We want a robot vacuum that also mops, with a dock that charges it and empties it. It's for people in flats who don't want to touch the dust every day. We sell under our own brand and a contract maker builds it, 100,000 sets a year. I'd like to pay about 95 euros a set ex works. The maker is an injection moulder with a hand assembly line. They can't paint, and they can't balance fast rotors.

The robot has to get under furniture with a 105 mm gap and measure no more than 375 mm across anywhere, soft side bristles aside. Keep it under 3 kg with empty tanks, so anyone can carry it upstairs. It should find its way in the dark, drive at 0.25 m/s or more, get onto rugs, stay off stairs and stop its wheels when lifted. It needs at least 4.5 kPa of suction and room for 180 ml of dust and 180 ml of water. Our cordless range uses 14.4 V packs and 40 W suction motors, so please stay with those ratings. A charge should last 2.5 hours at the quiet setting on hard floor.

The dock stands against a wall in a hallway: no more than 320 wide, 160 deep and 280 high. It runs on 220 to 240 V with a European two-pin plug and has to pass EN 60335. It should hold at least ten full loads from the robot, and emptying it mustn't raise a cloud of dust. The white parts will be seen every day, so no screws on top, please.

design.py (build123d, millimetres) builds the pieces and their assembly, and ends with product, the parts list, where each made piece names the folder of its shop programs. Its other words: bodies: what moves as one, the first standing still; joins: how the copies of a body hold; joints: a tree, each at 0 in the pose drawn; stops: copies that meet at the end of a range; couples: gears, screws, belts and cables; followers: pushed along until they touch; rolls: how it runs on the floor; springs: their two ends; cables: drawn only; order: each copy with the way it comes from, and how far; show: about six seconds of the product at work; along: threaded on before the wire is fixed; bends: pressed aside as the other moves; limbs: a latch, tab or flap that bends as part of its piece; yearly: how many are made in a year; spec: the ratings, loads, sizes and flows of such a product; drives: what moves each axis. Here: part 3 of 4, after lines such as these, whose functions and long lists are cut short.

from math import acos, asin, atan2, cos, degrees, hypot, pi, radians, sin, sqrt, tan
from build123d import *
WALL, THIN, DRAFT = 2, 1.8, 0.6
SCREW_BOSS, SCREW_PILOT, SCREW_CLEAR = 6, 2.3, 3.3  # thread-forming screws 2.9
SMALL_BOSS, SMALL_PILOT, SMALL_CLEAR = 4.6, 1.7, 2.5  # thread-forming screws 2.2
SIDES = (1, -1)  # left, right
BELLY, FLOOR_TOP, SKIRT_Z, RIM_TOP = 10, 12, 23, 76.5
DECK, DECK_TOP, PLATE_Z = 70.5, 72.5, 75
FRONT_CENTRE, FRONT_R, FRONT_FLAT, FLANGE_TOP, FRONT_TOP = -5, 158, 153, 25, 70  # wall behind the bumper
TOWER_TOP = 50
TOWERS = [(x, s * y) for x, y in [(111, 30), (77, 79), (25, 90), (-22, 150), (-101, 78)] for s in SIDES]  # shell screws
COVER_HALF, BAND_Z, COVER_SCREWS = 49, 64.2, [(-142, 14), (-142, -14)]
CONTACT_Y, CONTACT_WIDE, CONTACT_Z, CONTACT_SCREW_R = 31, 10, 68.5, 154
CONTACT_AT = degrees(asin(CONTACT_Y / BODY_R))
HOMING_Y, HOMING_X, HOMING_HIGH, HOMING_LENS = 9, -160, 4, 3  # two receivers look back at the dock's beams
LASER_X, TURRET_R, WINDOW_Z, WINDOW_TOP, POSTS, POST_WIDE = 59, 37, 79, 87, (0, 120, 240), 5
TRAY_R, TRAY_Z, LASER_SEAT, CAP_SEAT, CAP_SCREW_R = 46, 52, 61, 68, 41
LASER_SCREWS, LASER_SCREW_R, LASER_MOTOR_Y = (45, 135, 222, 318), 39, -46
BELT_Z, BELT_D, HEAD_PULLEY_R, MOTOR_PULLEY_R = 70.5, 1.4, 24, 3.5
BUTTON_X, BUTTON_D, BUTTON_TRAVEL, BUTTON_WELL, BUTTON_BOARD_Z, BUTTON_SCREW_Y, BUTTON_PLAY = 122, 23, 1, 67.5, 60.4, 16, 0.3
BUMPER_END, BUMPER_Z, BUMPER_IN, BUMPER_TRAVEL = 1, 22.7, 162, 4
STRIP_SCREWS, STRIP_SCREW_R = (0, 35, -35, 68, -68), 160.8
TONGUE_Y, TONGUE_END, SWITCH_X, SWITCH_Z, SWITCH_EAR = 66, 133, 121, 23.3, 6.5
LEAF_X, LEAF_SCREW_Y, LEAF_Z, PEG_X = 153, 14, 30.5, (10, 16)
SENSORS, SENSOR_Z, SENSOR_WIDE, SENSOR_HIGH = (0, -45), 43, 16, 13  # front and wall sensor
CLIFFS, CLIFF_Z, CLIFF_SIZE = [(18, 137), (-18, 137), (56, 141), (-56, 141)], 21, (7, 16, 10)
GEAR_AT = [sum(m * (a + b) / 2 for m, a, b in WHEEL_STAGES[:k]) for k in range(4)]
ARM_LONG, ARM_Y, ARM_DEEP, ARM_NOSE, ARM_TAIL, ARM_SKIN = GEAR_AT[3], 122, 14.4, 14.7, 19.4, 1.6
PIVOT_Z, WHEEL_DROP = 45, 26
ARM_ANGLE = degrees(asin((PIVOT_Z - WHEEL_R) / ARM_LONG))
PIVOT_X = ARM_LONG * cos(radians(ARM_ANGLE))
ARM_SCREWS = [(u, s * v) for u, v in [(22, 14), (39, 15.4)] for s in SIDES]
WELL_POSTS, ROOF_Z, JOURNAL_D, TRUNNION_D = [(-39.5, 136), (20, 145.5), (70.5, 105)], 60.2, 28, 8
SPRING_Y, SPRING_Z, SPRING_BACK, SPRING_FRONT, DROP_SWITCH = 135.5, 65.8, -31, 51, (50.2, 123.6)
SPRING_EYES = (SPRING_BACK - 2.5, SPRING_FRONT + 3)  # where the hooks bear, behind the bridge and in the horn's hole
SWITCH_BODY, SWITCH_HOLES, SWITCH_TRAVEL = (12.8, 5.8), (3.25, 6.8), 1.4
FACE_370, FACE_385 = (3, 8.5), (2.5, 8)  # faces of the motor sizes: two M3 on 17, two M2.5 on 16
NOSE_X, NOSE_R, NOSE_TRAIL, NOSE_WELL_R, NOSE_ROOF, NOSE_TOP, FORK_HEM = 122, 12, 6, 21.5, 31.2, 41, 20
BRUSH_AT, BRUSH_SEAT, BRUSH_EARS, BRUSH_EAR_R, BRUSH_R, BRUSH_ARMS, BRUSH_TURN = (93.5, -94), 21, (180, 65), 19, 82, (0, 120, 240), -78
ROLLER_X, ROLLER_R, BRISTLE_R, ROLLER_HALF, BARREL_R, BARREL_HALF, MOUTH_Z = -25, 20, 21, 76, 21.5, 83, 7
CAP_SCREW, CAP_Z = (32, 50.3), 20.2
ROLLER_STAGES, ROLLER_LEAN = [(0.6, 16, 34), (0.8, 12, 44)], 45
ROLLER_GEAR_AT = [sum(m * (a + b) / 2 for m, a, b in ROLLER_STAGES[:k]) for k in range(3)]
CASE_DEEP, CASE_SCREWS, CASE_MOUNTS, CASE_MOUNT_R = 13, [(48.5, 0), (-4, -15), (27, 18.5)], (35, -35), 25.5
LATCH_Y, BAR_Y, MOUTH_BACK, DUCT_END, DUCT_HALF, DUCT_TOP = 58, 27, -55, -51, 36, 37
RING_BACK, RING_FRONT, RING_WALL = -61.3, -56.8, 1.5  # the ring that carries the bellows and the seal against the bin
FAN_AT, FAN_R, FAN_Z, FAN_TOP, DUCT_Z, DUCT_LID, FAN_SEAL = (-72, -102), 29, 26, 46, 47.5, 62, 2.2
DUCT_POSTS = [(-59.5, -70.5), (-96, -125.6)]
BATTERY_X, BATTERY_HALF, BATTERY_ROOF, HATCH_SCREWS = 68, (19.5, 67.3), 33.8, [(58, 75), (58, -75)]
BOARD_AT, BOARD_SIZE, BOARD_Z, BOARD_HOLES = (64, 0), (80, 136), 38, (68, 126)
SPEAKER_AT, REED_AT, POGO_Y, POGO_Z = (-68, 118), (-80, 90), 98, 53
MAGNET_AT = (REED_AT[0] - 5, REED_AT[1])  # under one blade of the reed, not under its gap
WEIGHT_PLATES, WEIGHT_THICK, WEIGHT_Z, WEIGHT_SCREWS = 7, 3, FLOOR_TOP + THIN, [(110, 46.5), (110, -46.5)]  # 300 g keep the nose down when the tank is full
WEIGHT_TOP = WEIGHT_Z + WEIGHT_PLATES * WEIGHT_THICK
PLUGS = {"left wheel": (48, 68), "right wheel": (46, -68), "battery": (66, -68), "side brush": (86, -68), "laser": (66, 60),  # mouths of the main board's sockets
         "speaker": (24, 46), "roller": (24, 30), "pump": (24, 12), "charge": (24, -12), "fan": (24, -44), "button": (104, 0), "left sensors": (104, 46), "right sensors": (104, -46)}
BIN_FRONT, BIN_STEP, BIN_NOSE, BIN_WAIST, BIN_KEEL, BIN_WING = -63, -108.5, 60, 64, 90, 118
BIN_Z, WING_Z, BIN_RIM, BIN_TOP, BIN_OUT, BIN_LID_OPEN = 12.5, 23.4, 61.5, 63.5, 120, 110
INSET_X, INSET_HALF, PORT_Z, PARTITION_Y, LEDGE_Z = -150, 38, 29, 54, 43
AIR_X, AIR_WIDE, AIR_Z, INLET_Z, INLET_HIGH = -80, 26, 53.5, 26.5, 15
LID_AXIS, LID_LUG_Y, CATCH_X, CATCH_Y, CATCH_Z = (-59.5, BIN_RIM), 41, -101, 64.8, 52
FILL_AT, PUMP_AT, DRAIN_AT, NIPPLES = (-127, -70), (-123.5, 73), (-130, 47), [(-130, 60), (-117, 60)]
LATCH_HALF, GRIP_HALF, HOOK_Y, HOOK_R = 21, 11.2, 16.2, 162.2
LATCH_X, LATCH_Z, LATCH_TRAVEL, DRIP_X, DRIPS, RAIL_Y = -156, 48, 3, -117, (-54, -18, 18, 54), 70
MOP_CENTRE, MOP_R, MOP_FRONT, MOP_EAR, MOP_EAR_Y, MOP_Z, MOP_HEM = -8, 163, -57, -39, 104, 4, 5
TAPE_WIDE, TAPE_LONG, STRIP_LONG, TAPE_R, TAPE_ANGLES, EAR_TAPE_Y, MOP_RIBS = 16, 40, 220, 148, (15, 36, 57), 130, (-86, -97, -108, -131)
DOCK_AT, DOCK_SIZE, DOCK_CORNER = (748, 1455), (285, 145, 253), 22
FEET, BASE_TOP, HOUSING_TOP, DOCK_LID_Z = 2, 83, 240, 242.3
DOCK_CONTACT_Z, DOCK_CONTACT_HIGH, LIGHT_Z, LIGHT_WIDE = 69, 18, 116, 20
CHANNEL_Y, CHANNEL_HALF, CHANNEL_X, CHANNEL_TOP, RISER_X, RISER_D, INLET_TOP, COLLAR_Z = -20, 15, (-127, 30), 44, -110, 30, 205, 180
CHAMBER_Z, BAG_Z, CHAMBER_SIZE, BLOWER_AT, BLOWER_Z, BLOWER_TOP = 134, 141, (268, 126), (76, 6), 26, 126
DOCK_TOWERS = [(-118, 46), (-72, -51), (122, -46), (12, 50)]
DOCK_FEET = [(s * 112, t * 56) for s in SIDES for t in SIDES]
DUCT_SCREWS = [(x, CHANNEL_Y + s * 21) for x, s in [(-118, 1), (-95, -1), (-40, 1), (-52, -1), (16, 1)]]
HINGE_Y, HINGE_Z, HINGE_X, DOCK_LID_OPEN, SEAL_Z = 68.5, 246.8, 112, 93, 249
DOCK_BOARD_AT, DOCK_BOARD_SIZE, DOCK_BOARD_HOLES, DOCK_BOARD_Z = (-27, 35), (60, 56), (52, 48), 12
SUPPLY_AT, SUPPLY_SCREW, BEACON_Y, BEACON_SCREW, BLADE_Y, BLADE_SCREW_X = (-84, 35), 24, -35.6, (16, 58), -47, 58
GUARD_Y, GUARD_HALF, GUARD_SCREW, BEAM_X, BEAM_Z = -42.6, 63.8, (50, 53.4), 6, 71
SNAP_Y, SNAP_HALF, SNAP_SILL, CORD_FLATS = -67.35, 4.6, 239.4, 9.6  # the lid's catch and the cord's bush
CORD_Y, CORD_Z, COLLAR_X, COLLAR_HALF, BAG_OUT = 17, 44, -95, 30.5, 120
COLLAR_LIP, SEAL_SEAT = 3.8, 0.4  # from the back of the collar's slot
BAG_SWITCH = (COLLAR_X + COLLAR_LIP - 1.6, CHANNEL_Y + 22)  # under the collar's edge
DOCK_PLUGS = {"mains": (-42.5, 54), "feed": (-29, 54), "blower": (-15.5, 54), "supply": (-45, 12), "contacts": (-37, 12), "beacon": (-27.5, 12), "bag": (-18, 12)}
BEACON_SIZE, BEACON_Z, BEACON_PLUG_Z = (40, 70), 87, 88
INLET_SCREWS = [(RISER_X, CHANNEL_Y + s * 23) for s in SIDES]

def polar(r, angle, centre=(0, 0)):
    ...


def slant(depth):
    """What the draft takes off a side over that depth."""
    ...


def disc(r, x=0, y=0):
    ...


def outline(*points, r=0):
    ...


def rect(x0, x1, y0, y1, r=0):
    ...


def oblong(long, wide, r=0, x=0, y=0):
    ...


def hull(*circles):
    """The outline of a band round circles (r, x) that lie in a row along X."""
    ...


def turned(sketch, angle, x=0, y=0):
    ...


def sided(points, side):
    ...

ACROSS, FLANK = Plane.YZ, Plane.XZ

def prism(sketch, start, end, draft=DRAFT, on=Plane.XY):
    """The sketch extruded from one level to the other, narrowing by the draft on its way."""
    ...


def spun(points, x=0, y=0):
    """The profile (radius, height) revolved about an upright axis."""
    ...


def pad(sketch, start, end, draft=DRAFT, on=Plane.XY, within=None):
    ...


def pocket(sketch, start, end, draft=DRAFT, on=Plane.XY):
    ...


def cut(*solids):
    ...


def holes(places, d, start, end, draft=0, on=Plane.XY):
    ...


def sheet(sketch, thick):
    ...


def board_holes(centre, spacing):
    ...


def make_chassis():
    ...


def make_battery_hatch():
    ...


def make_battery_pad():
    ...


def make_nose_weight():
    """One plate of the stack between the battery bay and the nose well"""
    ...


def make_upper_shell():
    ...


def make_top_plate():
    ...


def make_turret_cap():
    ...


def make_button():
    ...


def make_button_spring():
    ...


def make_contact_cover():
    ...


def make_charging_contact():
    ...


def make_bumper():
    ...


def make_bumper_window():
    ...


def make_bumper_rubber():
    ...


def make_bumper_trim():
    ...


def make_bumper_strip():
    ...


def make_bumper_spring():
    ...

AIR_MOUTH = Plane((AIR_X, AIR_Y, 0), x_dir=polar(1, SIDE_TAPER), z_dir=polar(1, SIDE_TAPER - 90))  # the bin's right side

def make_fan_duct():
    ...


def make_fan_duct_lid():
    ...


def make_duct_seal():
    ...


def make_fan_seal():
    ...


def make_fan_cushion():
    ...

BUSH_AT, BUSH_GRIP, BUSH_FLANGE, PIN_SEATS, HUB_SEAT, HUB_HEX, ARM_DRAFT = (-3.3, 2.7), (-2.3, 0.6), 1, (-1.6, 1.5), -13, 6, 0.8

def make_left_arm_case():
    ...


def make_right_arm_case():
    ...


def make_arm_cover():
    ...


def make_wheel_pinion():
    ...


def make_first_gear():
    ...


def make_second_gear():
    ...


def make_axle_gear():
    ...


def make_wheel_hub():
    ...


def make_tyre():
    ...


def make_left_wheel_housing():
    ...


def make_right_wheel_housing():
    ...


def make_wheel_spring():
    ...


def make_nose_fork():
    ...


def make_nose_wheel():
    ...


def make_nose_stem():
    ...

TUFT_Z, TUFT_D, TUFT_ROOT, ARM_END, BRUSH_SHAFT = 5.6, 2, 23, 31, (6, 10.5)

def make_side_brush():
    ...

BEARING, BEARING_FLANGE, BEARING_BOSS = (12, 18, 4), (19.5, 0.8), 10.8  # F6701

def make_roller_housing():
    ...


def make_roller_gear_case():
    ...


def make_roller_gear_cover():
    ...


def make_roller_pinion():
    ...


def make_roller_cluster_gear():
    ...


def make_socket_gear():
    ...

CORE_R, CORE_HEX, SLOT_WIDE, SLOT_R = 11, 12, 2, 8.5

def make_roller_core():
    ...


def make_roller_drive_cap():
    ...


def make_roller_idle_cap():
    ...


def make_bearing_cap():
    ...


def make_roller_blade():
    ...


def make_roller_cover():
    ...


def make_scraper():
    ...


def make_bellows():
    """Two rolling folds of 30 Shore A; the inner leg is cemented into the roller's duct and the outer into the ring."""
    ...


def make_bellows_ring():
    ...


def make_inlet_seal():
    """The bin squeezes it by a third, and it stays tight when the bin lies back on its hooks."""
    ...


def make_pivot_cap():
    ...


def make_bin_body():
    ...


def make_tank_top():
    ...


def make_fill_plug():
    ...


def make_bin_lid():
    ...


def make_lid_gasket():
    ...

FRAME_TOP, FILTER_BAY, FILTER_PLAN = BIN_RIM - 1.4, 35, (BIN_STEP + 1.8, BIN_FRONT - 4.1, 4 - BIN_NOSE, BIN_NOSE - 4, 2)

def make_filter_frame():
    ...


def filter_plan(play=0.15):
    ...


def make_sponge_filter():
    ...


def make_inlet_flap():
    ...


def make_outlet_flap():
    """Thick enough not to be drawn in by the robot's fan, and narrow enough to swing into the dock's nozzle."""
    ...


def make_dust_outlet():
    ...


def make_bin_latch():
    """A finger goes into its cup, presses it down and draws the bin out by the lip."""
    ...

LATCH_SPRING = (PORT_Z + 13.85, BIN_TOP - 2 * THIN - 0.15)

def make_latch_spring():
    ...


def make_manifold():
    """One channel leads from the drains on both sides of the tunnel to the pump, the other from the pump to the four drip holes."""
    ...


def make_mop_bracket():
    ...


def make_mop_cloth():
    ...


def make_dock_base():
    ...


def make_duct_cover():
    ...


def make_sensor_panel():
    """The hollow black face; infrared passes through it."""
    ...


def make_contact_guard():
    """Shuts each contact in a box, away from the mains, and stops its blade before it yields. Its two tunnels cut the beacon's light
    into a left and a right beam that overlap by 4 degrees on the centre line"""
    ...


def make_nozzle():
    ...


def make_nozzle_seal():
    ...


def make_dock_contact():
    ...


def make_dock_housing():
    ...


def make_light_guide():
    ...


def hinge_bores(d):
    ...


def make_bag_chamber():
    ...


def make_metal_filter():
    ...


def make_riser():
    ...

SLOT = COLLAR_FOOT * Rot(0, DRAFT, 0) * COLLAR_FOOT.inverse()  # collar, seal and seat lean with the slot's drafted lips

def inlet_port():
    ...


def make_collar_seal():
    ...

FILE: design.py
def make_bag_inlet():
    """A hood over the riser, with the slot that takes the bag's collar."""
    across = lambda x0, x1, half: rect(COLLAR_X + x0, COLLAR_X + x1, CHANNEL_Y - half, CHANNEL_Y + half)
    guide = across(-2.8, COLLAR_LIP + 2.8, COLLAR_HALF + 3.5) - across(0, COLLAR_LIP, COLLAR_HALF + 0.5) - across(1, 9, COLLAR_HALF - 3.5)
    with BuildPart() as inlet:
        pad(rect(RISER_X - 15.5, COLLAR_X + COLLAR_LIP + 3.2, CHANNEL_Y - COLLAR_HALF - 4, CHANNEL_Y + COLLAR_HALF + 4, 1), CHAMBER_Z, CHAMBER_Z + WALL)
        pad(guide + rect(RISER_X - 15, COLLAR_X - 1, CHANNEL_Y - 15, CHANNEL_Y + 15), CHAMBER_Z + WALL, INLET_TOP)
        add(SLOT * prism(rect(CHANNEL_Y - 17, CHANNEL_Y + 17, CHAMBER_Z + 1, COLLAR_Z + 24), COLLAR_X + SEAL_SEAT, COLLAR_X - 2, -DRAFT, ACROSS))  # the seal's seat
        pocket(oblong(26, 26, 2, RISER_X, CHANNEL_Y), CHAMBER_Z, INLET_TOP - WALL)
        holes([BAG_SWITCH], 3, CHAMBER_Z - 1, CHAMBER_Z + WALL + 0.5)
        holes(INLET_SCREWS, SCREW_CLEAR, CHAMBER_Z - 1, CHAMBER_Z + 3)
        cut(inlet_port())
    return inlet.part


def snap_window():
    return prism(rect(1.7 - SNAP_HALF, SNAP_HALF - 1.7, SNAP_SILL, DOCK_LID_Z), -SNAP_Y - 1.5, DOCK_SIZE[1] / 2 + 1, 0, FLANK)


def make_dock_lid():
    top = DOCK_SIZE[2]
    notch = 3 / sin(radians(DOCK_LID_OPEN)) - (DOCK_SIZE[1] / 2 - HINGE_Y) / tan(radians(DOCK_LID_OPEN))
    with BuildPart() as lid:
        pad(oblong(DOCK_SIZE[0], DOCK_SIZE[1], DOCK_CORNER), DOCK_LID_Z, top)
        fillet(lid.edges().group_by(Axis.Z)[-1], 3)
        pocket(oblong(DOCK_SIZE[0] - 2 * WALL, DOCK_SIZE[1] - 2 * WALL, DOCK_CORNER - WALL), DOCK_LID_Z, top - WALL)
        pocket(rect(-150, 150, HINGE_Y - 0.5, 80), DOCK_LID_Z - 1, HINGE_Z - 1.5)  # clears the flange as it opens
        for side in SIDES:
            for offset in (-4.3, 4.3):
                cheek = disc(3.2, HINGE_Y, HINGE_Z) + outline((HINGE_Y - 3.2, HINGE_Z), (HINGE_Y - 3.3, top - 1), (HINGE_Y + 2.4, top - 1), (HINGE_Y + 3.2, HINGE_Z))
                pad(cheek, side * (HINGE_X + offset - 2), side * (HINGE_X + offset + 2), 0, ACROSS)
            pocket(rect(side * (HINGE_X + 9), side * 150, HINGE_Y - 2.2, 80), DOCK_LID_Z - 1, HINGE_Z + 2.2)  # way for the pin
            pocket(oblong(4.6, 8, x=side * HINGE_X, y=HINGE_Y + 2), DOCK_LID_Z, HINGE_Z + notch, 0)
        cut(*hinge_bores(3.2))
        pad(rect(-SNAP_HALF, SNAP_HALF, SNAP_Y, SNAP_Y + 1.5), top - WALL, SNAP_SILL - 3)  # catch: holds 15 N, where the seal lifts with 6
        cut(snap_window())
        for k in range(10):  # ribs that bear the suction and prop the chamber's rim apart
            pad(oblong(1.2, CHAMBER_SIZE[1] - 5, x=25 * (k - 4.5)), top - WALL, top - WALL - 8)
    return lid.part


def make_dock_lid_seal():
    return sheet(oblong(CHAMBER_SIZE[0] + 4, CHAMBER_SIZE[1] + 4, 16) - oblong(CHAMBER_SIZE[0] - 4.8, CHAMBER_SIZE[1] - 4.8, 11.6), 3)


def make_blower_collar():
    with BuildPart() as collar:
        add(spun([(27, 0), (53.3, 0), (53.3, -14), (49.5, -14), (49.5, BLOWER_TOP + WALL - CHAMBER_Z + 0.4), (45, BLOWER_TOP + WALL - CHAMBER_Z - 0.4), (42, BLOWER_TOP + WALL - CHAMBER_Z - 0.4), (41, -3), (27, -3)]))
    return collar.part


def make_blower_cup():
    with BuildPart() as cup:
        add(spun([(9, -4), (22.3, -4), (22.3, 0), (25, 0), (25, 12), (20.7, 12), (20.7, 6.3), (17, 6.3), (17, 0), (9, 0)]))
    return cup.part


# ======== Circuit boards
def board(size, places, d, r=3):
    with BuildPart() as bare:
        extrude(oblong(*size, r), amount=1.6, dir=(0, 0, 1))
        holes(places, d, -1, 3)
    return bare.part


def make_main_board():
    return board(BOARD_SIZE, board_holes((0, 0), BOARD_HOLES), 3.2)


BUTTON_BOARD = ((24, 40), [(0, s * BUTTON_SCREW_Y) for s in SIDES])
BEACON_BOARD = (BEACON_SIZE, [(s * BEACON_SCREW[0], BEACON_SCREW[1] - BEACON_Z) for s in SIDES])


def make_button_board():
    return board(*BUTTON_BOARD, 2.4)


def make_dock_board():
    return board(DOCK_BOARD_SIZE, board_holes((0, 0), DOCK_BOARD_HOLES), 3.2)


def make_beacon_board():
    return board(*BEACON_BOARD, 2.4)


# ======== Bought parts
def revolved(points):
    with BuildPart() as piece:
        with BuildSketch(Plane.XZ):
            Polygon(*points, align=None)
        revolve(axis=Axis.Z)
    return piece.part


def pan_screw(d, long, head, high, tip, point):
    with BuildPart() as screw:
        add(revolved([(0, -long), (tip / 2, -long), (d / 2, point - long), (d / 2, 0), (head / 2, 0), (head / 2, 0.55 * high), (0.33 * head, high), (0, high)]))
        pocket(oblong(0.5 * head, 0.12 * head) + oblong(0.12 * head, 0.5 * head), high, 0.4 * high, 0)
    return screw.part


def dowel(d, long):
    return revolved([(0, 0), (0.4 * d, 0), (d / 2, 0.1 * d), (d / 2, long - 0.1 * d), (0.4 * d, long), (0, long)])


def can_motor(d, long, boss, shaft, tapped=None):
    """A brushed motor's can with its magnets; its face lies on z = 0."""
    with BuildPart() as motor:
        add(revolved([(shaft / 2 + 0.04, 1.6), (boss / 2, 1.6), (boss / 2, 0), (d / 2 - 0.6, 0), (d / 2, -0.6), (d / 2, -long), (shaft / 2 + 0.04, -long), (shaft / 2 + 0.04, 3 - long),
                      (d / 2 - 3, 3 - long), (d / 2 - 3, -4.6 if tapped else -2), (shaft / 2 + 0.04, -4.6 if tapped else -2)]))
        if tapped:
            holes([(0, s * tapped[1]) for s in SIDES], tapped[0], 0, -4.6)
    return motor.part


def armature(d, long, shaft, out, top=-5):
    r = d / 2 - 3.3
    return revolved([(0, out), (shaft / 2, out), (shaft / 2, top), (r, top), (r, 3.3 - long), (shaft / 2, 3.3 - long), (shaft / 2, -long), (0, -long)])


def make_wheel_motor():
    with BuildPart() as motor:
        add(can_motor(24.4, 30.8, 6.4, 2, FACE_370))
        pad(disc(12) - disc(2), -30.8, -32.4, 0)  # encoder board, its Hall sensor and its plug
        pad(oblong(3, 4, x=8.6), -32.4, -36, 0)
        pad(oblong(4, 12, x=-9), -32.4, -37, 0)
    return motor.part


def make_wheel_motor_rotor():
    with BuildPart() as rotor:
        add(armature(24.4, 30.8, 2, 6.4))
        pad(disc(1), -30.8, -33.5, 0)
        pad(disc(6), -33.5, -36, 0)  # encoder magnet
    return rotor.part


def make_microswitch():
    """Pressed, its plunger ends on z = 0 with 0.6 of travel left; its terminals point up."""
    with BuildPart() as switch:
        pad(oblong(*SWITCH_BODY), 2, 8.5, 0)
        holes([(s * SWITCH_HOLES[0], SWITCH_HOLES[1]) for s in SIDES], 2, -4, 4, 0, FLANK)
        holes([(0, 0)], 2.1, 2, 6.6)
        pad(oblong(0.9, 0.5, x=5) + oblong(0.9, 0.5, x=-5), 8.5, 10.4, 0)
    return switch.part


def make_e_clip():
    return sheet(disc(3.5) - disc(1.6) - rect(0, 4, -1.35, 1.35), 0.6)


def make_brush_motor():
    with BuildPart() as motor:
        add(revolved([(4.05, -2), (5, -2), (5, 0), (10, 0), (15, 6), (15, 12), (10, 12), (10, 36), (0, 36), (0, 9), (5.3, 9), (5.3, 6.8), (4.05, 6.8)]))
        for angle in BRUSH_EARS:
            pad(turned(rect(10, BRUSH_EAR_R, -3.4, 3.4) + disc(3.4, BRUSH_EAR_R), angle), 2, 4, 0)
        holes([polar(BRUSH_EAR_R, a) for a in BRUSH_EARS], SCREW_CLEAR, 0, 5)
    return motor.part


def make_brush_shaft():
    with BuildPart() as shaft:
        add(revolved([(0, -3.8), (4, -3.8), (4, 6.9), (5.2, 6.9), (5.2, 8.9), (0, 8.9)]))
        pad(oblong(BRUSH_SHAFT[0], BRUSH_SHAFT[0], 0.8), -3.8, BRUSH_SHAFT[1] - BRUSH_SEAT, 0)
        holes([(0, 0)], 3, BRUSH_SHAFT[1] - BRUSH_SEAT, BRUSH_SHAFT[1] - BRUSH_SEAT + 6)
    return shaft.part


def make_bristle_tuft():
    with BuildPart() as tuft:
        pad(disc(TUFT_D / 2, 0, TUFT_Z), TUFT_ROOT, ARM_END + 1, 0, ACROSS)
        with BuildSketch(ACROSS.offset(ARM_END + 1)), Locations((0, TUFT_Z)):
            Circle(TUFT_D / 2)
        with BuildSketch(ACROSS.offset(BRUSH_R)), Locations((0, 1)):
            Ellipse(4.5, 0.9)
        loft()
    return tuft.part


def make_bristle_row():
    with BuildPart() as row:
        pad(rect(SLOT_R, CORE_R, -SLOT_WIDE / 2, SLOT_WIDE / 2), -ROLLER_HALF, ROLLER_HALF, 0)
        for z in range(3 - ROLLER_HALF, ROLLER_HALF, 4):  # the tufts lean to form a V
            if abs(abs(z + 1) - BAR_Y) > 3:
                lean = 24 - 48 * abs(z) / ROLLER_HALF
                pad(outline((CORE_R - 0.5, -0.8), polar(BRISTLE_R, lean - 4), polar(BRISTLE_R, lean + 4), (CORE_R - 0.5, 0.8)) - (disc(CORE_R + 0.05) - rect(0, 20, -1, 1)), z - 0.4, z + 2.4, 0)
    return row.part


def make_fan():
    high = FAN_TOP - FAN_Z
    with BuildPart() as fan:
        pad(disc(FAN_R) + rect(8, 27, -36, 0), 0, high, 0)
        pad(disc(15), 0, -11, 0)
        pocket(disc(FAN_R - 1.6) + rect(9.6, 25.4, -40, 0), 1.6, high - 1.6, 0)
        holes([(0, 0)], 26, high, high - 2)
        holes([(0, 0)], 3.08, 2, -10)
        holes([(0, 0)], 22.6, -1, -8.6)
    return fan.part


def impeller(r, eye, low, high, count):
    """Adds a closed radial wheel to the piece being built."""
    pad(disc(r), low, low + 1, 0)
    pad(disc(r) - disc(eye), high - 1, high, 0)
    vane = prism(outline(polar(eye, 0), polar(r - 0.3, 38), polar(r - 0.3, 41), polar(eye, 5)), low + 1, high - 1, 0)
    add([vane.rotate(Axis.Z, 360 * k / count) for k in range(count)])


def make_fan_impeller():
    with BuildPart() as wheel:
        add(revolved([(0, -9.8), (1.5, -9.8), (1.5, -8.4), (11, -8.4), (11, -1.2), (1.5, -1.2), (1.5, 4), (0, 4)]))
        impeller(23, 12, 3, FAN_TOP - FAN_Z - 4, 9)
    return wheel.part


def make_laser_base():
    with BuildPart() as base:
        pad(disc(33) + disc(14, 0, LASER_MOTOR_Y), TRAY_Z + 3, CAP_SEAT, 0)
        for angle in LASER_SCREWS:
            pad(turned(rect(30, LASER_SCREW_R, -3, 3) + disc(3, LASER_SCREW_R), angle), LASER_SEAT, LASER_SEAT + 1.6, 0)
        add(spun([(0, CAP_SEAT), (8, CAP_SEAT), (8, 74), (9.5, 74), (9.5, 76), (0, 76)]))  # ball race
        holes([polar(LASER_SCREW_R, a) for a in LASER_SCREWS], SMALL_CLEAR, LASER_SEAT - 1, LASER_SEAT + 3)
        holes([(0, LASER_MOTOR_Y)], 24.4, TRAY_Z, CAP_SEAT + 1)
    return base.part


def groove(r):
    return [(r + 1, BELT_Z - 1.6), (r + 1, BELT_Z - BELT_D / 2 - 0.1), (r, BELT_Z - BELT_D / 2 - 0.1), (r, BELT_Z + BELT_D / 2 + 0.1), (r + 1, BELT_Z + BELT_D / 2 + 0.1), (r + 1, BELT_Z + 1.6)]


def make_laser_head():
    with BuildPart() as head:
        add(revolved([(8.05, CAP_SEAT + 0.1), (12, CAP_SEAT + 0.1), *groove(HEAD_PULLEY_R), (31, 74.5), (31, 90), (29.5, 91.5), (0, 91.5), (0, 76.1), (9.6, 76.1), (9.6, 73.9), (8.05, 73.9)]))
        pocket(oblong(15, 7, 3, 8, (WINDOW_Z + WINDOW_TOP) / 2), 33, 24, 0, ACROSS)  # receiver lens and laser
        holes([(-12, (WINDOW_Z + WINDOW_TOP) / 2)], 6, 33, 24, 0, ACROSS)
    return head.part


def make_laser_motor_rotor():
    with BuildPart() as rotor:
        add(armature(24.4, 12, 2, 3, -2.3))
        add(spun([(0, BELT_Z - 1.6), *groove(MOTOR_PULLEY_R), (0, BELT_Z + 1.6)]).moved(Location((0, 0, 1 - CAP_SEAT))))
    return rotor.part


def make_laser_belt():
    loop = lambda grow: hull((HEAD_PULLEY_R + grow, 0), (MOTOR_PULLEY_R + grow, -LASER_MOTOR_Y))
    return sheet(loop(BELT_D) - loop(0), BELT_D)


def make_battery():
    with BuildPart() as pack:
        pad(oblong(38, 19, 9.2, y=9.5), -67, 67, 0, FLANK)
        pad(oblong(14, 100), 19, 19.3, 0)
    return pack.part


def make_cliff_sensor():
    with BuildPart() as sensor:
        pad(oblong(*CLIFF_SIZE[:2]), 0, CLIFF_SIZE[2], 0)
        holes([(0, s * 3.5) for s in SIDES], 4, 0, 2)
    return sensor.part


def make_infrared_sensor():
    with BuildPart() as sensor:
        pad(oblong(11.2, SENSOR_WIDE, x=153.6) + oblong(1.2, SENSOR_WIDE + 5, x=158.6) + oblong(1.6, SENSOR_WIDE + 5, x=153.9), 0, SENSOR_HIGH, 0)
        holes([(s * 4, SENSOR_HIGH / 2) for s in SIDES], 5, 160, 157, 0, ACROSS)
    return sensor.part


def make_homing_receiver():
    with BuildPart() as receiver:
        pad(rect(0, 8, -4, 4), 0, HOMING_HIGH, 0)
        pad(disc(HOMING_LENS / 2, 0, HOMING_HIGH / 2), 0, -3.5, 0, ACROSS)
    return receiver.part


def make_bearing_outer_ring():
    (_, outer, wide), (flange, thick) = BEARING, BEARING_FLANGE
    return revolved([(7.55, 0), (outer / 2, 0), (outer / 2, wide - thick), (flange / 2, wide - thick), (flange / 2, wide), (7.55, wide), (7.55, 2.75), (8.1, 2.75), (8.1, 1.25), (7.55, 1.25)])


def make_bearing_inner_ring():
    """With its balls."""
    bore, _, wide = BEARING
    return revolved([(bore / 2, 0), (7.5, 0), (7.5, 1.3), (8.05, 1.3), (8.05, 2.7), (7.5, 2.7), (7.5, wide), (bore / 2, wide)])

def make_cord_grip():
    with BuildPart() as grip:
        add(revolved([(3, -4), (6, -3), (6, -1.2), (5.5, -1.2), (5.5, 1.3), (7, 1.3), (7, 3.5), (3, 3.5)]))
        for side in SIDES:
            pocket(rect(side * CORD_FLATS / 2, side * 8, -8, 8), -4, 1.3, 0)
    return grip.part


def make_bumper_switch():
    with BuildPart() as switch:
        pad(oblong(10, 7), 0, 6.4, 0)
        pad(oblong(4.6, 2 * SWITCH_EAR + 4.6, 2.2), 0, THIN, 0)
        holes([(0, s * SWITCH_EAR) for s in SIDES], SMALL_CLEAR, 0, 3)
        holes([(0, 3.2)], 2.5, 5, -4.4, 0, ACROSS)
    return switch.part


def make_tact_switch():
    with BuildPart() as switch:
        pad(oblong(6, 6), 0, 3.5, 0)
        holes([(0, 0)], 3.5, 3.5, 1.1)
    return switch.part


def make_pin_connector():
    """Its pins stand out 2.5 when free; the bin presses them in by 1.5."""
    with BuildPart() as plug:
        pad(rect(1, 6, -7, 7), 0, 8, 0)
        pad(disc(1, 3, 4) + disc(1, -3, 4), 1, 0, 0, ACROSS)
    return plug.part


def make_pump():
    with BuildPart() as pump:
        pad(disc(8), 0, 30, 0)
        pad(disc(1.5, 4) + disc(1.5, -4), 30, 34, 0)
    return pump.part


def make_pleated_filter():
    x0, x1, y0, y1, _ = FILTER_PLAN
    with BuildPart() as filter_:
        pad(filter_plan(0), 0, 5.5, 0)
        cut(*[prism(outline((y - 1.6, 5.6), (y, 1), (y + 1.6, 5.6)), x0 + 2, x1 - 2, 0, ACROSS) for y in range(y0 + 4, y1 - 2, 4)])
    return filter_.part


def make_blower():
    with BuildPart() as blower:
        add(revolved([(4.05, BLOWER_Z - 6), (17, BLOWER_Z - 6), (17, BLOWER_Z), (21, BLOWER_Z), (21, BLOWER_Z + 6.3), (33, BLOWER_Z + 6.3), (33, 92), (49.8, 92), (49.8, BLOWER_TOP - 3), (47, BLOWER_TOP),
                      (17, BLOWER_TOP), (17, BLOWER_TOP - 1), (46.5, BLOWER_TOP - 1), (48.8, BLOWER_TOP - 3.5), (48.8, 94), (31, 94), (31, 80), (18.4, 80), (18.4, 50), (31, 50), (31, 36), (4.05, 36)]))
        pad(oblong(64, 14) - disc(4.05), 86, 94, 0)  # bearing bridge
        cut(*[prism(oblong(12, 22, x=s * 29), 38, 84, 0) for s in SIDES])  # air leaves through the frame
    return blower.part


def make_blower_rotor():
    with BuildPart() as rotor:
        add(revolved([(0, BLOWER_Z - 4), (4, BLOWER_Z - 4), (4, 36.1), (11, 36.1), (11, 50), (18, 50), (18, 80), (6, 85.9), (4, 85.9), (4, 112), (0, 112)]))
        impeller(43, 16, 111, BLOWER_TOP - 3, 9)
    return rotor.part


def make_supply():
    with BuildPart() as supply:
        pad(oblong(40, 38, 2), 0, 22, 0)
        pad(oblong(12, 2 * SUPPLY_SCREW + 8, 2), 0, WALL, 0)
        holes([(0, s * SUPPLY_SCREW) for s in SIDES], SCREW_CLEAR, 0, 3)
    return supply.part


def make_dust_bag():
    face = COLLAR_X + COLLAR_LIP - 0.05
    with BuildPart() as bag:
        pad(rect(face + 5, 128, -58, 58, 12), BAG_Z, BAG_Z + 100, 0)
        fillet(bag.edges().filter_by(Plane.XY), 5)
        add(SLOT * prism(oblong(2 * COLLAR_HALF, 79, 3, CHANNEL_Y, CHAMBER_Z + WALL + 39.5), face - 2, face, 0, ACROSS))  # card collar
        pad(oblong(36, 46, 8, CHANNEL_Y, COLLAR_Z), face, face + 5.5, 0, ACROSS)
        pocket(rect(face + 6, 127, -57, 57, 14), BAG_Z + 3, BAG_Z + 97, 0)
        pocket(oblong(24, 38, 6, CHANNEL_Y, COLLAR_Z), COLLAR_X, face + 7, 0, ACROSS)
        pad(rect(face + 5.5, face + 47, CHANNEL_Y - 14, CHANNEL_Y + 14), COLLAR_Z + 20, COLLAR_Z + 21, 0)  # rubber flap, drawn as the air stream holds it open
    return bag.part


def make_mains_plug():
    """CEE 7/17, pins of 4.8 on 19; it lies along X."""
    with BuildPart() as plug:
        pad(disc(18, 0, 18), 0, 18, 0, ACROSS)
        pad(oblong(26, 16, 6, y=18), 0, -26, 8, ACROSS)
        pad(disc(2.4, 9.5, 18) + disc(2.4, -9.5, 18), 18, 37, 0, ACROSS)
    return plug.part


# ======== Places
def facing(origin, x_dir, z_dir):
    return Plane(origin, x_dir=x_dir, z_dir=z_dir).location


def from_above(places, z):
    return [Pos(x, y, z) for x, y in places]


def from_below(places, z):
    return [Pos(x, y, z) * Rot(180, 0, 0) for x, y in places]


ARM = {s: facing((PIVOT_X, s * ARM_Y, PIVOT_Z), (-cos(radians(ARM_ANGLE)), 0, -sin(radians(ARM_ANGLE))), (0, s, 0)) for s in SIDES}
AXLE = {s: ARM[s] * Pos(ARM_LONG, 0, 0) for s in SIDES}
ROLLER = facing((ROLLER_X, 0, ROLLER_R), (cos(radians(ROLLER_LEAN)), 0, sin(radians(ROLLER_LEAN))), (0, 1, 0))
CASE = ROLLER * Pos(0, 0, BARREL_HALF)
ROLLER_MOTOR = CASE * Pos(ROLLER_GEAR_AT[2], 0, 0)
BRUSH = Pos(*BRUSH_AT, 0) * Rot(0, 0, BRUSH_TURN)
LASER, NOSE, DOCK = Pos(LASER_X, 0, 0), Pos(NOSE_X, 0, 0), Pos(*DOCK_AT, 0)
LASER_MOTOR = LASER * Pos(0, LASER_MOTOR_Y, CAP_SEAT - 1)
CONTACT = {s: Rot(0, 0, 180 - s * CONTACT_AT) * Pos(CONTACT_SCREW_R - 4, 0, CONTACT_Z - 0.3) for s in SIDES}
LEAF = {s: facing((LEAF_X, s * (LEAF_SCREW_Y - 4), LEAF_Z), (0, s, 0), (1, 0, 0)) for s in SIDES}
BLADE = {s: DOCK * facing((s * (BLADE_SCREW_X + 4), BLADE_Y + 0.3, DOCK_CONTACT_Z), (-s, 0, 0), (0, -1, 0)) for s in SIDES}
BEACON = DOCK * facing((0, BEACON_Y + 1.6, BEACON_Z), (1, 0, 0), (0, -1, 0))
INLET_FLAP = facing((BIN_FRONT - 2.9 - slant(LEDGE_Z - INLET_Z - 1.5), 0, INLET_Z + 1.5), (0, -1, 0), (-1, 0, slant(1)))
OUTLET_FLAP = facing((INSET_X - 2.2, 0, PORT_Z), (0, -1, 0), (-1, 0, 0))
PLUG_AT, DROP_Z = (-276, CORD_Y), ROOF_Z + THIN + SWITCH_BODY[1] / 2
DROP = {s: facing((DROP_SWITCH[0], s * DROP_SWITCH[1], DROP_Z), (0, 1, 0), (-1, 0, 0)) for s in SIDES}
TAPES = [*[Pos(MOP_CENTRE, 0, MOP_Z - 1) * Rot(0, 0, 180 + s * a) * Pos(TAPE_R, 0, 0) for s in SIDES for a in TAPE_ANGLES],
         *[Pos(MOP_EAR - MOP_HEM - 1 - TAPE_WIDE / 2, s * EAR_TAPE_Y, MOP_Z - 1) for s in SIDES]]
BAG_SENSOR = DOCK * Pos(*BAG_SWITCH, CHAMBER_Z + WALL) * Rot(180, 0, 90)

if __name__ == "__main__":
    screw, small_screw, motor_screw = pan_screw(2.9, 9.5, 5.5, 2.41, 0.6, 2.32), pan_screw(2.2, 6.5, 4.2, 1.83, 0.4, 1.76), pan_screw(3, 5, 5.6, 2.4, 2.3, 0.36)
    arm_cover, wheel_motor, wheel_rotor, wheel_pinion = make_arm_cover(), make_wheel_motor(), make_wheel_motor_rotor(), make_wheel_pinion()
    first_gear, second_gear, axle_gear, wheel_hub, tyre = make_first_gear(), make_second_gear(), make_axle_gear(), make_wheel_hub(), make_tyre()
    wheel_spring, microswitch, gear_pin, tuft, blade, bristles = make_wheel_spring(), make_microswitch(), dowel(2, 14), make_bristle_tuft(), make_roller_blade(), make_bristle_row()
    bush = revolved([(4, BUSH_AT[0]), (5.5, BUSH_AT[0]), (5.5, BUSH_AT[1] - BUSH_FLANGE), (7, BUSH_AT[1] - BUSH_FLANGE), (7, BUSH_AT[1]), (4, BUSH_AT[1])])
    weight, washer, latch_spring, homing_receiver = make_nose_weight(), sheet(disc(4.5) - disc(1.6), 0.8), make_latch_spring(), make_homing_receiver()
    contact, leaf, dock_contact, pivot_cap = make_charging_contact(), make_bumper_spring(), make_dock_contact(), make_pivot_cap()
    cliff_sensor, infrared_sensor, bumper_switch, plunger = make_cliff_sensor(), make_infrared_sensor(), make_bumper_switch(), dowel(2.4, TONGUE_END - SWITCH_X)
    switch_pin, lid_pin, long_pin, hinge_pin, hook_tape, foot = dowel(2, 6), dowel(2, 8), dowel(2, 16), dowel(3, 12), sheet(oblong(TAPE_WIDE, TAPE_LONG, 3), 1), revolved([(0, 0), (5, 0), (4.2, -FEET), (0, -FEET)])
    assembly = Compound(children=[
        make_chassis(),  # Chassis-1
        make_upper_shell(),  # Upper shell-1
        *[p * screw for p in from_below(TOWERS, TOWER_TOP - WALL)],  # Shell screw
        make_top_plate(),  # Top plate-1
        LASER * make_turret_cap(),  # Turret cap-1
        *[LASER * p * small_screw for p in from_above([polar(CAP_SCREW_R, a) for a in POSTS], CAP_SEAT + THIN)],  # Turret screw
        LASER * make_laser_base(),  # Laser base-1
        LASER * Rot(0, 0, 20) * make_laser_head(),  # Laser head-1
        LASER_MOTOR * can_motor(24.4, 12, 6.4, 2),  # Laser motor-1
        LASER_MOTOR * make_laser_motor_rotor(),  # Laser motor rotor-1
        LASER * Pos(0, 0, BELT_Z - BELT_D / 2) * Rot(0, 0, -90) * make_laser_belt(),  # Laser belt-1
        *[LASER * p * small_screw for p in from_above([polar(LASER_SCREW_R, a) for a in LASER_SCREWS], LASER_SEAT + 1.6)],  # Laser screw
        Pos(BUTTON_X, 0, 0) * make_button(),  # Button-1
        Pos(BUTTON_X, 0, BUTTON_WELL) * make_button_spring(),  # Button spring-1
        Pos(BUTTON_X, 0, BUTTON_BOARD_Z) * make_button_board(),  # Button board-1
        Pos(BUTTON_X, 0, BUTTON_BOARD_Z + 1.6) * make_tact_switch(),  # Button switch-1
        Pos(BUTTON_X, 0, BUTTON_WELL - 3.4) * dowel(3.4, 2.9),  # Button switch plunger-1
        *[Pos(BUTTON_X, 0, 0) * p * small_screw for p in from_below(BUTTON_BOARD[1], BUTTON_BOARD_Z)],  # Button board screw
        make_contact_cover(),  # Contact cover-1
        *[p * small_screw for p in from_above(COVER_SCREWS, DECK_TOP)],  # Contact cover screw
        *[CONTACT[s] * contact for s in SIDES],  # Charging contact
        *[CONTACT[s] * from_below([(4, 0)], 0)[0] * small_screw for s in SIDES],  # Contact screw
        *[Pos(HOMING_X, s * HOMING_Y, DECK) * homing_receiver for s in SIDES],  # Homing receiver
        make_bumper(),  # Bumper-1
        make_bumper_window(),  # Bumper window-1
        make_bumper_rubber(),  # Bumper rubber-1
        make_bumper_trim(),  # Bumper trim-1
        make_bumper_strip(),  # Bumper strip-1
        *[p * small_screw for p in from_below([polar(STRIP_SCREW_R, a) for a in STRIP_SCREWS], BUMPER_Z - THIN)],  # Strip screw
        *[LEAF[s] * leaf for s in SIDES],  # Bumper spring
        *[LEAF[s] * Pos(4, 0, 0.3) * small_screw for s in SIDES],  # Spring screw
        *[Pos(SWITCH_X, s * TONGUE_Y, SWITCH_Z) * bumper_switch for s in SIDES],  # Bumper switch
        *[facing((SWITCH_X, s * TONGUE_Y, SWITCH_Z + 3.2), (0, 1, 0), (1, 0, 0)) * plunger for s in SIDES],  # Bumper switch plunger
        *[p * small_screw for p in from_above([(SWITCH_X, s * TONGUE_Y + t * SWITCH_EAR) for s in SIDES for t in SIDES], SWITCH_Z + THIN)],  # Switch screw
        *[Pos(FRONT_CENTRE, 0, SENSOR_Z) * Rot(0, 0, a) * infrared_sensor for a in SENSORS],  # Infrared sensor
        *[Rot(0, 0, a) * Pos(r, 0, CLIFF_Z) * cliff_sensor for a, r in CLIFFS],  # Cliff sensor
        ARM[1] * make_left_arm_case(),  # Left arm case-1
        ARM[-1] * make_right_arm_case(),  # Right arm case-1
        *[ARM[s] * arm_cover for s in SIDES],  # Arm cover
        *[ARM[s] * p * small_screw for s in SIDES for p in from_above(ARM_SCREWS, ARM_DEEP + ARM_SKIN)],  # Arm screw
        *[ARM[s] * wheel_motor for s in SIDES],  # Wheel motor
        *[ARM[s] * wheel_rotor for s in SIDES],  # Wheel motor rotor
        *[ARM[s] * Pos(0, t * FACE_370[1], 1.7) * motor_screw for s in SIDES for t in SIDES],  # Wheel motor screw, nylon patch
        *[ARM[s] * wheel_pinion for s in SIDES],  # Wheel pinion
        *[ARM[s] * Pos(GEAR_AT[1], 0, PIN_SEATS[0]) * long_pin for s in SIDES],  # First gear pin
        *[ARM[s] * Pos(GEAR_AT[2], 0, PIN_SEATS[1]) * gear_pin for s in SIDES],  # Gear pin
        *[ARM[s] * Pos(GEAR_AT[1], 0, 0) * first_gear for s in SIDES],  # First gear
        *[ARM[s] * Pos(GEAR_AT[2], 0, 0) * second_gear for s in SIDES],  # Second gear
        *[AXLE[s] * axle_gear for s in SIDES],  # Axle gear
        *[AXLE[s] * bush for s in SIDES],  # Axle bush
        *[AXLE[s] * wheel_hub for s in SIDES],  # Wheel hub
        *[AXLE[s] * tyre for s in SIDES],  # Tyre
        *[AXLE[s] * from_below([(0, 0)], HUB_SEAT - WALL)[0] * screw for s in SIDES],  # Axle screw
        make_left_wheel_housing(),  # Left wheel housing-1
        make_right_wheel_housing(),  # Right wheel housing-1
        *[p * screw for s in SIDES for p in from_above(sided(WELL_POSTS, s), PIVOT_Z + WALL)],  # Housing screw
        *[facing((SPRING_EYES[0], s * SPRING_Y, SPRING_Z), (0, 1, 0), (1, 0, 0)) * wheel_spring for s in SIDES],  # Wheel spring
        *[DROP[s] * microswitch for s in SIDES],  # Wheel drop switch
        *[DROP[s] * Pos(0, 0, -SWITCH_TRAVEL) * switch_pin for s in SIDES],  # Wheel drop switch plunger
        NOSE * make_nose_fork(),  # Nose fork-1
        NOSE * Pos(0, 0, 2 * NOSE_R + 2.2) * make_nose_stem(),  # Nose stem-1
        NOSE * Pos(0, 0, NOSE_TOP + 0.18) * make_e_clip(),  # Nose clip-1
        NOSE * facing((-NOSE_TRAIL, -12, NOSE_R), (1, 0, 0), (0, 1, 0)) * dowel(2.5, 24),  # Nose axle-1
        NOSE * facing((-NOSE_TRAIL, 0, NOSE_R), (1, 0, 0), (0, 1, 0)) * make_nose_wheel(),  # Nose wheel-1
        Pos(*BRUSH_AT, BRUSH_SEAT) * make_brush_motor(),  # Side brush motor-1
        BRUSH * Pos(0, 0, BRUSH_SEAT) * make_brush_shaft(),  # Side brush shaft-1
        *[p * screw for p in from_above([polar(BRUSH_EAR_R, a, BRUSH_AT) for a in BRUSH_EARS], BRUSH_SEAT + 4)],  # Brush motor screw
        BRUSH * make_side_brush(),  # Side brush-1
        *[BRUSH * Rot(0, 0, a) * tuft for a in BRUSH_ARMS],  # Bristle tuft
        BRUSH * from_below([(0, 0)], BRUSH_SHAFT[1] - ARM_SKIN)[0] * motor_screw,  # Side brush screw, nylon patch-1
        make_roller_housing(),  # Roller housing-1
        CASE * make_roller_gear_case(),  # Roller gear case-1
        *[CASE * p * screw for p in from_above([polar(CASE_MOUNT_R, a) for a in CASE_MOUNTS], THIN)],  # Gear case screw
        CASE * make_roller_gear_cover(),  # Roller gear cover-1
        *[CASE * p * small_screw for p in from_above(CASE_SCREWS, CASE_DEEP + ARM_SKIN)],  # Gear cover screw
        ROLLER_MOTOR * can_motor(27.7, 38, 10, 2.3, FACE_385),  # Roller motor-1
        ROLLER_MOTOR * armature(27.7, 38, 2.3, 12.5),  # Roller motor rotor-1
        *[ROLLER_MOTOR * Pos(0, s * FACE_385[1], THIN) * pan_screw(2.5, 5, 5, 2.1, 1.9, 0.3) for s in SIDES],  # Roller motor screw, nylon patch
        ROLLER_MOTOR * make_roller_pinion(),  # Roller pinion-1
        CASE * Pos(ROLLER_GEAR_AT[1], 0, 0.2) * gear_pin,  # Gear pin-3
        CASE * Pos(ROLLER_GEAR_AT[1], 0, 0) * make_roller_cluster_gear(),  # Roller cluster gear-1
        CASE * Pos(0, 0, -WALL) * make_bearing_outer_ring(),  # Roller bearing outer ring-1
        CASE * Pos(0, 0, -WALL) * make_bearing_inner_ring(),  # Roller bearing inner ring-1
        CASE * make_socket_gear(),  # Socket gear-1
        ROLLER * make_roller_core(),  # Roller core-1
        ROLLER * Pos(0, 0, ROLLER_HALF) * make_roller_drive_cap(),  # Roller drive cap-1
        ROLLER * from_below([(0, 0)], -ROLLER_HALF)[0] * make_roller_idle_cap(),  # Roller idle cap-1
        ROLLER * from_below([(0, 0)], 4 - ROLLER_HALF)[0] * hinge_pin,  # Roller pin-1
        facing((ROLLER_X, -ROLLER_HALF, ROLLER_R), (1, 0, 0), (0, -1, 0)) * make_bearing_cap(),  # Roller bearing cap-1
        *[ROLLER * Rot(0, 0, a) * Pos(0, SLOT_WIDE / 2, 0) * Rot(90, 0, 0) * blade for a in (0, 180)],  # Roller blade
        *[ROLLER * Rot(0, 0, a) * bristles for a in (90, 270)],  # Roller bristles
        make_roller_cover(),  # Roller cover-1
        Pos(ROLLER_X - 18.5, 0, 0) * make_scraper(),  # Scraper-1
        make_bellows(),  # Bellows-1
        make_bellows_ring(),  # Bellows ring-1
        ACROSS.offset(RING_BACK - 3).location * make_inlet_seal(),  # Inlet seal-1
        *[p * pivot_cap for p in from_above([(CAP_SCREW[0], s * CAP_SCREW[1]) for s in SIDES], CAP_Z)],  # Pivot cap
        *[p * screw for p in from_above([(CAP_SCREW[0], s * CAP_SCREW[1]) for s in SIDES], CAP_Z + WALL)],  # Pivot cap screw
        Pos(*FAN_AT, FAN_Z - 2.55) * make_fan_cushion(),  # Fan cushion-1
        Pos(*FAN_AT, FAN_Z) * make_fan(),  # Fan-1
        Pos(*FAN_AT, FAN_Z) * make_fan_impeller(),  # Fan impeller-1
        Pos(*FAN_AT, DUCT_Z - FAN_SEAL) * make_fan_seal(),  # Fan seal-1
        make_fan_duct(),  # Fan duct-1
        make_fan_duct_lid(),  # Fan duct lid-1
        AIR_MOUTH.location * Pos(0, AIR_Z + 4, -0.4) * make_duct_seal(),  # Duct seal-1
        *[p * screw for p in from_above(DUCT_POSTS, FAN_TOP - 2)],  # Duct screw
        Pos(BATTERY_X, 0, BELLY + THIN) * make_battery(),  # Battery-1
        Pos(BATTERY_X, 0, BATTERY_ROOF - 3.6) * make_battery_pad(),  # Battery pad-1
        make_battery_hatch(),  # Battery hatch-1
        *[p * screw for p in from_below(HATCH_SCREWS, FLOOR_TOP + 0.7)],  # Hatch screw
        *[Pos(0, 0, WEIGHT_Z + k * WEIGHT_THICK) * weight for k in range(WEIGHT_PLATES)],  # Nose weight
        *[p * washer for p in from_above(WEIGHT_SCREWS, WEIGHT_TOP)],  # Weight washer
        *[p * screw for p in from_above(WEIGHT_SCREWS, WEIGHT_TOP + 0.8)],  # Weight screw
        Pos(*BOARD_AT, BOARD_Z) * make_main_board(),  # Main board-1
        *[p * screw for p in from_above(board_holes(BOARD_AT, BOARD_HOLES), BOARD_Z + 1.6)],  # Board screw
        Pos(*SPEAKER_AT, 17) * revolved([(0, 0), (14, 0), (14, 5), (12.5, 5), (5, 2.5), (0, 3.5)]),  # Speaker-1
        Pos(*REED_AT, FLOOR_TOP) * sheet(oblong(14, 4), 4),  # Mop sensor-1
        Pos(BIN_STEP, POGO_Y, POGO_Z) * make_pin_connector(),  # Pump pins-1
        make_bin_body(),  # Bin body-1
        make_tank_top(),  # Tank top-1
        Pos(*FILL_AT, BIN_RIM - 0.2) * make_fill_plug(),  # Fill plug-1
        Pos(*PUMP_AT, BIN_Z + WALL) * make_pump(),  # Pump-1
        Pos(BIN_STEP - 2.5, POGO_Y, POGO_Z) * sheet(oblong(5, 14), BIN_RIM - POGO_Z),  # Pump pads-1
        make_manifold(),  # Manifold-1
        make_dust_outlet(),  # Dust outlet-1
        OUTLET_FLAP * make_outlet_flap(),  # Outlet flap-1
        INLET_FLAP * make_inlet_flap(),  # Inlet flap-1
        make_bin_latch(),  # Bin latch-1
        *[Pos(LATCH_X, s * HOOK_Y, LATCH_SPRING[0]) * latch_spring for s in SIDES],  # Latch spring
        make_filter_frame(),  # Filter frame-1
        Pos(0, 0, LEDGE_Z + 1.5) * sheet(filter_plan(), 0.3),  # Mesh filter-1
        Pos(0, 0, LEDGE_Z + 1.8) * make_sponge_filter(),  # Sponge filter-1
        Pos(0, 0, LEDGE_Z + 4.8) * make_pleated_filter(),  # Pleated filter-1
        make_bin_lid(),  # Bin lid-1
        Pos(0, 0, FRAME_TOP) * make_lid_gasket(),  # Lid gasket-1
        *[facing((LID_AXIS[0], s * (LID_LUG_Y - 2), LID_AXIS[1]), (1, 0, 0), (0, s, 0)) * lid_pin for s in SIDES],  # Lid pin
        make_mop_bracket(),  # Mop bracket-1
        Pos(*MAGNET_AT, BELLY - 4) * sheet(disc(3), 3),  # Mop magnet-1
        *[p * hook_tape for p in TAPES],  # Hook tape
        Pos(MOP_FRONT - MOP_HEM - 0.5 - TAPE_WIDE / 2, 0, MOP_Z - 1) * sheet(oblong(TAPE_WIDE, STRIP_LONG, 3), 1),  # Hook strip-1
        make_mop_cloth(),  # Mop cloth-1
        DOCK * make_dock_base(),  # Dock base-1
        *[DOCK * p * foot for p in from_above(DOCK_FEET, FEET)],  # Dock foot
        DOCK * make_duct_cover(),  # Duct cover-1
        *[DOCK * p * small_screw for p in from_below(DUCT_SCREWS, FEET + 0.4)],  # Duct cover screw
        DOCK * make_nozzle(),  # Nozzle-1
        DOCK * make_nozzle_seal(),  # Nozzle seal-1
        DOCK * make_sensor_panel(),  # Sensor panel-1
        *[BLADE[s] * dock_contact for s in SIDES],  # Dock contact
        *[BLADE[s] * from_below([(4, 0)], 0)[0] * small_screw for s in SIDES],  # Dock contact screw
        DOCK * make_contact_guard(),  # Contact guard-1
        *[DOCK * facing((s * GUARD_SCREW[0], GUARD_Y + THIN, GUARD_SCREW[1]), (1, 0, 0), (0, 1, 0)) * small_screw for s in SIDES],  # Guard screw
        BEACON * make_beacon_board(),  # Beacon board-1
        *[BEACON * p * small_screw for p in from_below(BEACON_BOARD[1], 0)],  # Beacon screw
        DOCK * Pos(*DOCK_BOARD_AT, DOCK_BOARD_Z + 2) * make_dock_board(),  # Dock board-1
        *[DOCK * p * screw for p in from_above(board_holes(DOCK_BOARD_AT, DOCK_BOARD_HOLES), DOCK_BOARD_Z + 3.6)],  # Dock board screw
        DOCK * Pos(*SUPPLY_AT, DOCK_BOARD_Z + 2) * make_supply(),  # Supply-1
        *[DOCK * Pos(SUPPLY_AT[0], SUPPLY_AT[1] + s * SUPPLY_SCREW, DOCK_BOARD_Z + 2 + WALL) * screw for s in SIDES],  # Supply screw
        DOCK * facing((-139, CORD_Y, CORD_Z), (0, 1, 0), (-1, 0, 0)) * make_cord_grip(),  # Cord grip-1
        DOCK * Pos(*PLUG_AT, 0) * Rot(0, 0, 180) * make_mains_plug(),  # Mains plug-1
        DOCK * Pos(*BLOWER_AT, BLOWER_Z - 6) * make_blower_cup(),  # Blower cup-1
        DOCK * Pos(*BLOWER_AT, 0) * make_blower(),  # Blower-1
        DOCK * Pos(*BLOWER_AT, 0) * make_blower_rotor(),  # Blower rotor-1
        DOCK * Pos(*BLOWER_AT, CHAMBER_Z - WALL) * make_blower_collar(),  # Blower collar-1
        DOCK * Pos(RISER_X, CHANNEL_Y, CHANNEL_TOP) * make_riser(),  # Riser-1
        DOCK * make_dock_housing(),  # Dock housing-1
        DOCK * make_light_guide(),  # Light guide-1
        DOCK * make_bag_chamber(),  # Bag chamber-1
        *[DOCK * p * screw for p in from_above(DOCK_TOWERS, CHAMBER_Z)],  # Chamber screw
        DOCK * Pos(*BLOWER_AT, CHAMBER_Z - 0.5) * make_metal_filter(),  # Metal filter-1
        DOCK * make_bag_inlet(),  # Bag inlet-1
        *[DOCK * p * screw for p in from_above(INLET_SCREWS, CHAMBER_Z + WALL)],  # Inlet screw
        DOCK * SLOT * facing((COLLAR_X + SEAL_SEAT - 0.2, CHANNEL_Y, COLLAR_Z), (0, 1, 0), (1, 0, 0)) * make_collar_seal(),  # Collar seal-1
        BAG_SENSOR * microswitch,  # Bag switch-1
        BAG_SENSOR * switch_pin,  # Bag switch plunger-1
        DOCK * make_dust_bag(),  # Dust bag-1
        DOCK * make_dock_lid(),  # Dock lid-1
        DOCK * Pos(0, 0, DOCK_SIZE[2] - WALL - 3) * make_dock_lid_seal(),  # Dock lid seal-1
        *[DOCK * facing((s * (HINGE_X - 6), HINGE_Y, HINGE_Z), (0, 1, 0), (s, 0, 0)) * hinge_pin for s in SIDES],  # Hinge pin
    ])


# ======== Product
WHITE, BLACK, GREY, DARK, NATURAL = "#f4f4f2 plastic", "#17181a plastic", "#9a9da1 plastic", "#3a3c40 plastic", "#ece8dc plastic"
UP, DOWN, AHEAD, BACK, LEFT, RIGHT = [0, 0, 1], [0, 0, -1], [1, 0, 0], [-1, 0, 0], [0, 1, 0], [0, -1, 0]
HANDS = [("left", 1, 1), ("right", -1, 2)]  # name, side, number of the copy


def made(material, finish, *names, **more):
    return {name: {"folder": name.lower().replace(" ", "_"), "material": material, "finish": finish, **more} for name in names}


def bought(what, *names, **more):
    return {name: {"bought": what, **more} for name in names}


def unit(what, finish, grams, **more):
    return {"bought": what, "finish": finish, "grams": grams, **more}


def one(*names):
    return [f"{name}-1" for name in names]


def copies(name, count, group=1):
    """The copies of a piece, or one of its groups of that many."""
    return [f"{name}-{(group - 1) * count + k + 1}" for k in range(count)]


def at(place, x=0, y=0, z=0):
    return [round(v, 3) for v in (place * Pos(x, y, z)).position]


def put(names, way=None, travel=40):
    return {"put": names, "from": way, "travel": travel} if way else {"put": names}


def hinge(name, on, point, axis, **more):
    return {"name": name, "type": "hinge", "on": on, "moves": name, "at": list(point), "axis": axis, **more}


def slider(name, on, point, axis, travel, **more):
    return {"name": name, "type": "slide", "on": on, "moves": name, "at": list(point), "axis": axis, "range": [0, travel], **more}


def mesh(follower, driver, ratio, *gears):
    return {"follows": follower, "drive": driver, "ratio": -ratio, "between": list(gears)}


def lead(d, *points, finish="black plastic", on="frame", last=None, place=Pos()):
    """A cable that runs smoothly through its points; its last point may lie on another body."""
    spots = [Vector(at(place, *p)) for p in points]
    runs = [(b - a).normalized() for a, b in zip(spots, spots[1:])]
    ways = [(a + b).normalized() for a, b in zip(runs, runs[1:])]
    ways = [2 * runs[0].dot(ways[0]) * runs[0] - ways[0], *ways, 2 * runs[-1].dot(ways[-1]) * runs[-1] - ways[-1]]
    bodies = [on] * (len(points) - 1) + [last or on]
    return {"d": d, "finish": finish, "through": [[body, list(spot), [round(v, 3) for v in way]] for body, spot, way in zip(bodies, spots, ways)]}


def pair(d, *points, finishes=("red plastic", "black plastic"), **more):
    """Both cores of a lead, side by side."""
    aside = Vector(points[0][1] - points[-1][1], points[-1][0] - points[0][0]).normalized() * d / 2
    return [lead(d, *[Vector(p) + aside * s for p in points], finish=finish, **more) for s, finish in zip(SIDES, finishes)]


def socket(name, high=2.6):
    """A point just inside the mouth of one of the main board's sockets."""
    x, y = (min(max(v, middle - size / 2 + 2), middle + size / 2 - 2) for v, middle, size in zip(PLUGS[name], BOARD_AT, BOARD_SIZE))
    return x, y, BOARD_Z + 1.6 + high

def dock_socket(name, high=7):
    return (*DOCK_PLUGS[name], DOCK_BOARD_Z + 3.6 + high)


def tapped(d, *places):
    return [{"male": False, "d": d, "pitch": {2.5: 0.45, 3: 0.5}[d], "from": list(mouth), "to": list(end)} for mouth, end in places]


def motor_face(d, y):
    return tapped(d, *[((0, s * y, 0), (0, s * y, -4.6)) for s in SIDES])


WHEEL_MOTOR, ROLLER_DRIVE = "brushed DC motor size 370, 12 V 3 W, with knurled shaft and magnetic encoder", "brushed DC motor size 385, 14.4 V 9 W, with knurled shaft"
BRUSH_DRIVE, SCANNER, SCANNER_MOTOR = "gear motor 12 V 1 W, 50:1, square shaft with brass thread insert", "laser scanner 5 V 1.5 W, 8 m, with optical encoder", "brushed DC motor size 300, 5 V 0.6 W, with pulley"
FAN, BLOWER = "brushless fan motor 14.4 V 40 W, 36000 rpm, 5 kPa, with impeller, driver and Hall sensor", "vacuum fan motor 230 V 800 W, 12 kPa, with impeller, double insulated, with thermal cut-out"
BUMPER_SWITCH, TACT_SWITCH, MICROSWITCH = "plunger switch 30 V 0.1 A, 4.4 mm travel, closes at 2 with 0.4 N", "soft tactile switch 6 x 6, 24 V 50 mA, 1 mm travel, closes at 0.3", "microswitch 30 V 0.1 A, 2 mm travel"
ROLLER_BEARING = "flanged ball bearing F6701-2RS, 12 x 18 x 4"

PIECES = {
    **made("ABS", BLACK, "Chassis", "Battery hatch", "Bumper trim", "Bumper strip", "Fan duct", "Fan duct lid", "Left wheel housing", "Right wheel housing", "Left arm case", "Right arm case",
           "Wheel hub", "Roller housing", "Roller gear cover", "Roller cover", "Pivot cap", "Mop bracket", "Dust outlet", "Bellows ring"),
    **made("ABS", WHITE, "Upper shell", "Top plate", "Turret cap", "Contact cover", "Bumper"),
    **made("ABS", GREY, "Filter frame", "Roller core", "Roller drive cap", "Roller idle cap"),
    **made("PC", GREY, "Button"),
    **made("PC", BLACK, "Bumper window", "Sensor panel", "Manifold"),
    **made("PC", "clear", "Bin body", "Tank top", "Bin lid", "Duct cover", "Light guide"),
    **made("acetal (POM)", NATURAL, "Wheel pinion", "Second gear", "Roller pinion", "Socket gear"),
    **made("acetal (POM)", DARK, "Bin latch", "Arm cover"),
    "Roller bearing cap": {"folder": "bearing_cap", "material": "acetal (POM)", "finish": DARK},
    **made("PA6", NATURAL, "First gear", "Axle gear", "Roller cluster gear"),
    **made("PA6", BLACK, "Nose fork", "Nose wheel", "Side brush", "Roller gear case"),
    **made("TPE", "black rubber", "Tyre"),
    **made("rubber EPDM", "black rubber", "Bumper rubber", "Nozzle seal", "Blower cup", "Blower collar", "Roller blade", "Scraper", "Bellows", "Inlet flap", "Outlet flap"),
    **made("silicone", "grey rubber", "Fill plug"),
    **made("foam", "black foam", "Battery pad", "Duct seal", "Fan seal", "Fan cushion", "Lid gasket", "Sponge filter", "Dock lid seal", "Collar seal", "Inlet seal"),
    **made("fabric", "#6fb4e8 fabric", "Mop cloth"),
    **made("ABS V0", BLACK, "Dock base", "Nozzle", "Contact guard"),
    **made("ABS V0", WHITE, "Dock housing", "Dock lid"),
    **made("ABS V0", DARK, "Bag chamber", "Bag inlet"),
    **made("PVC", GREY, "Riser"),
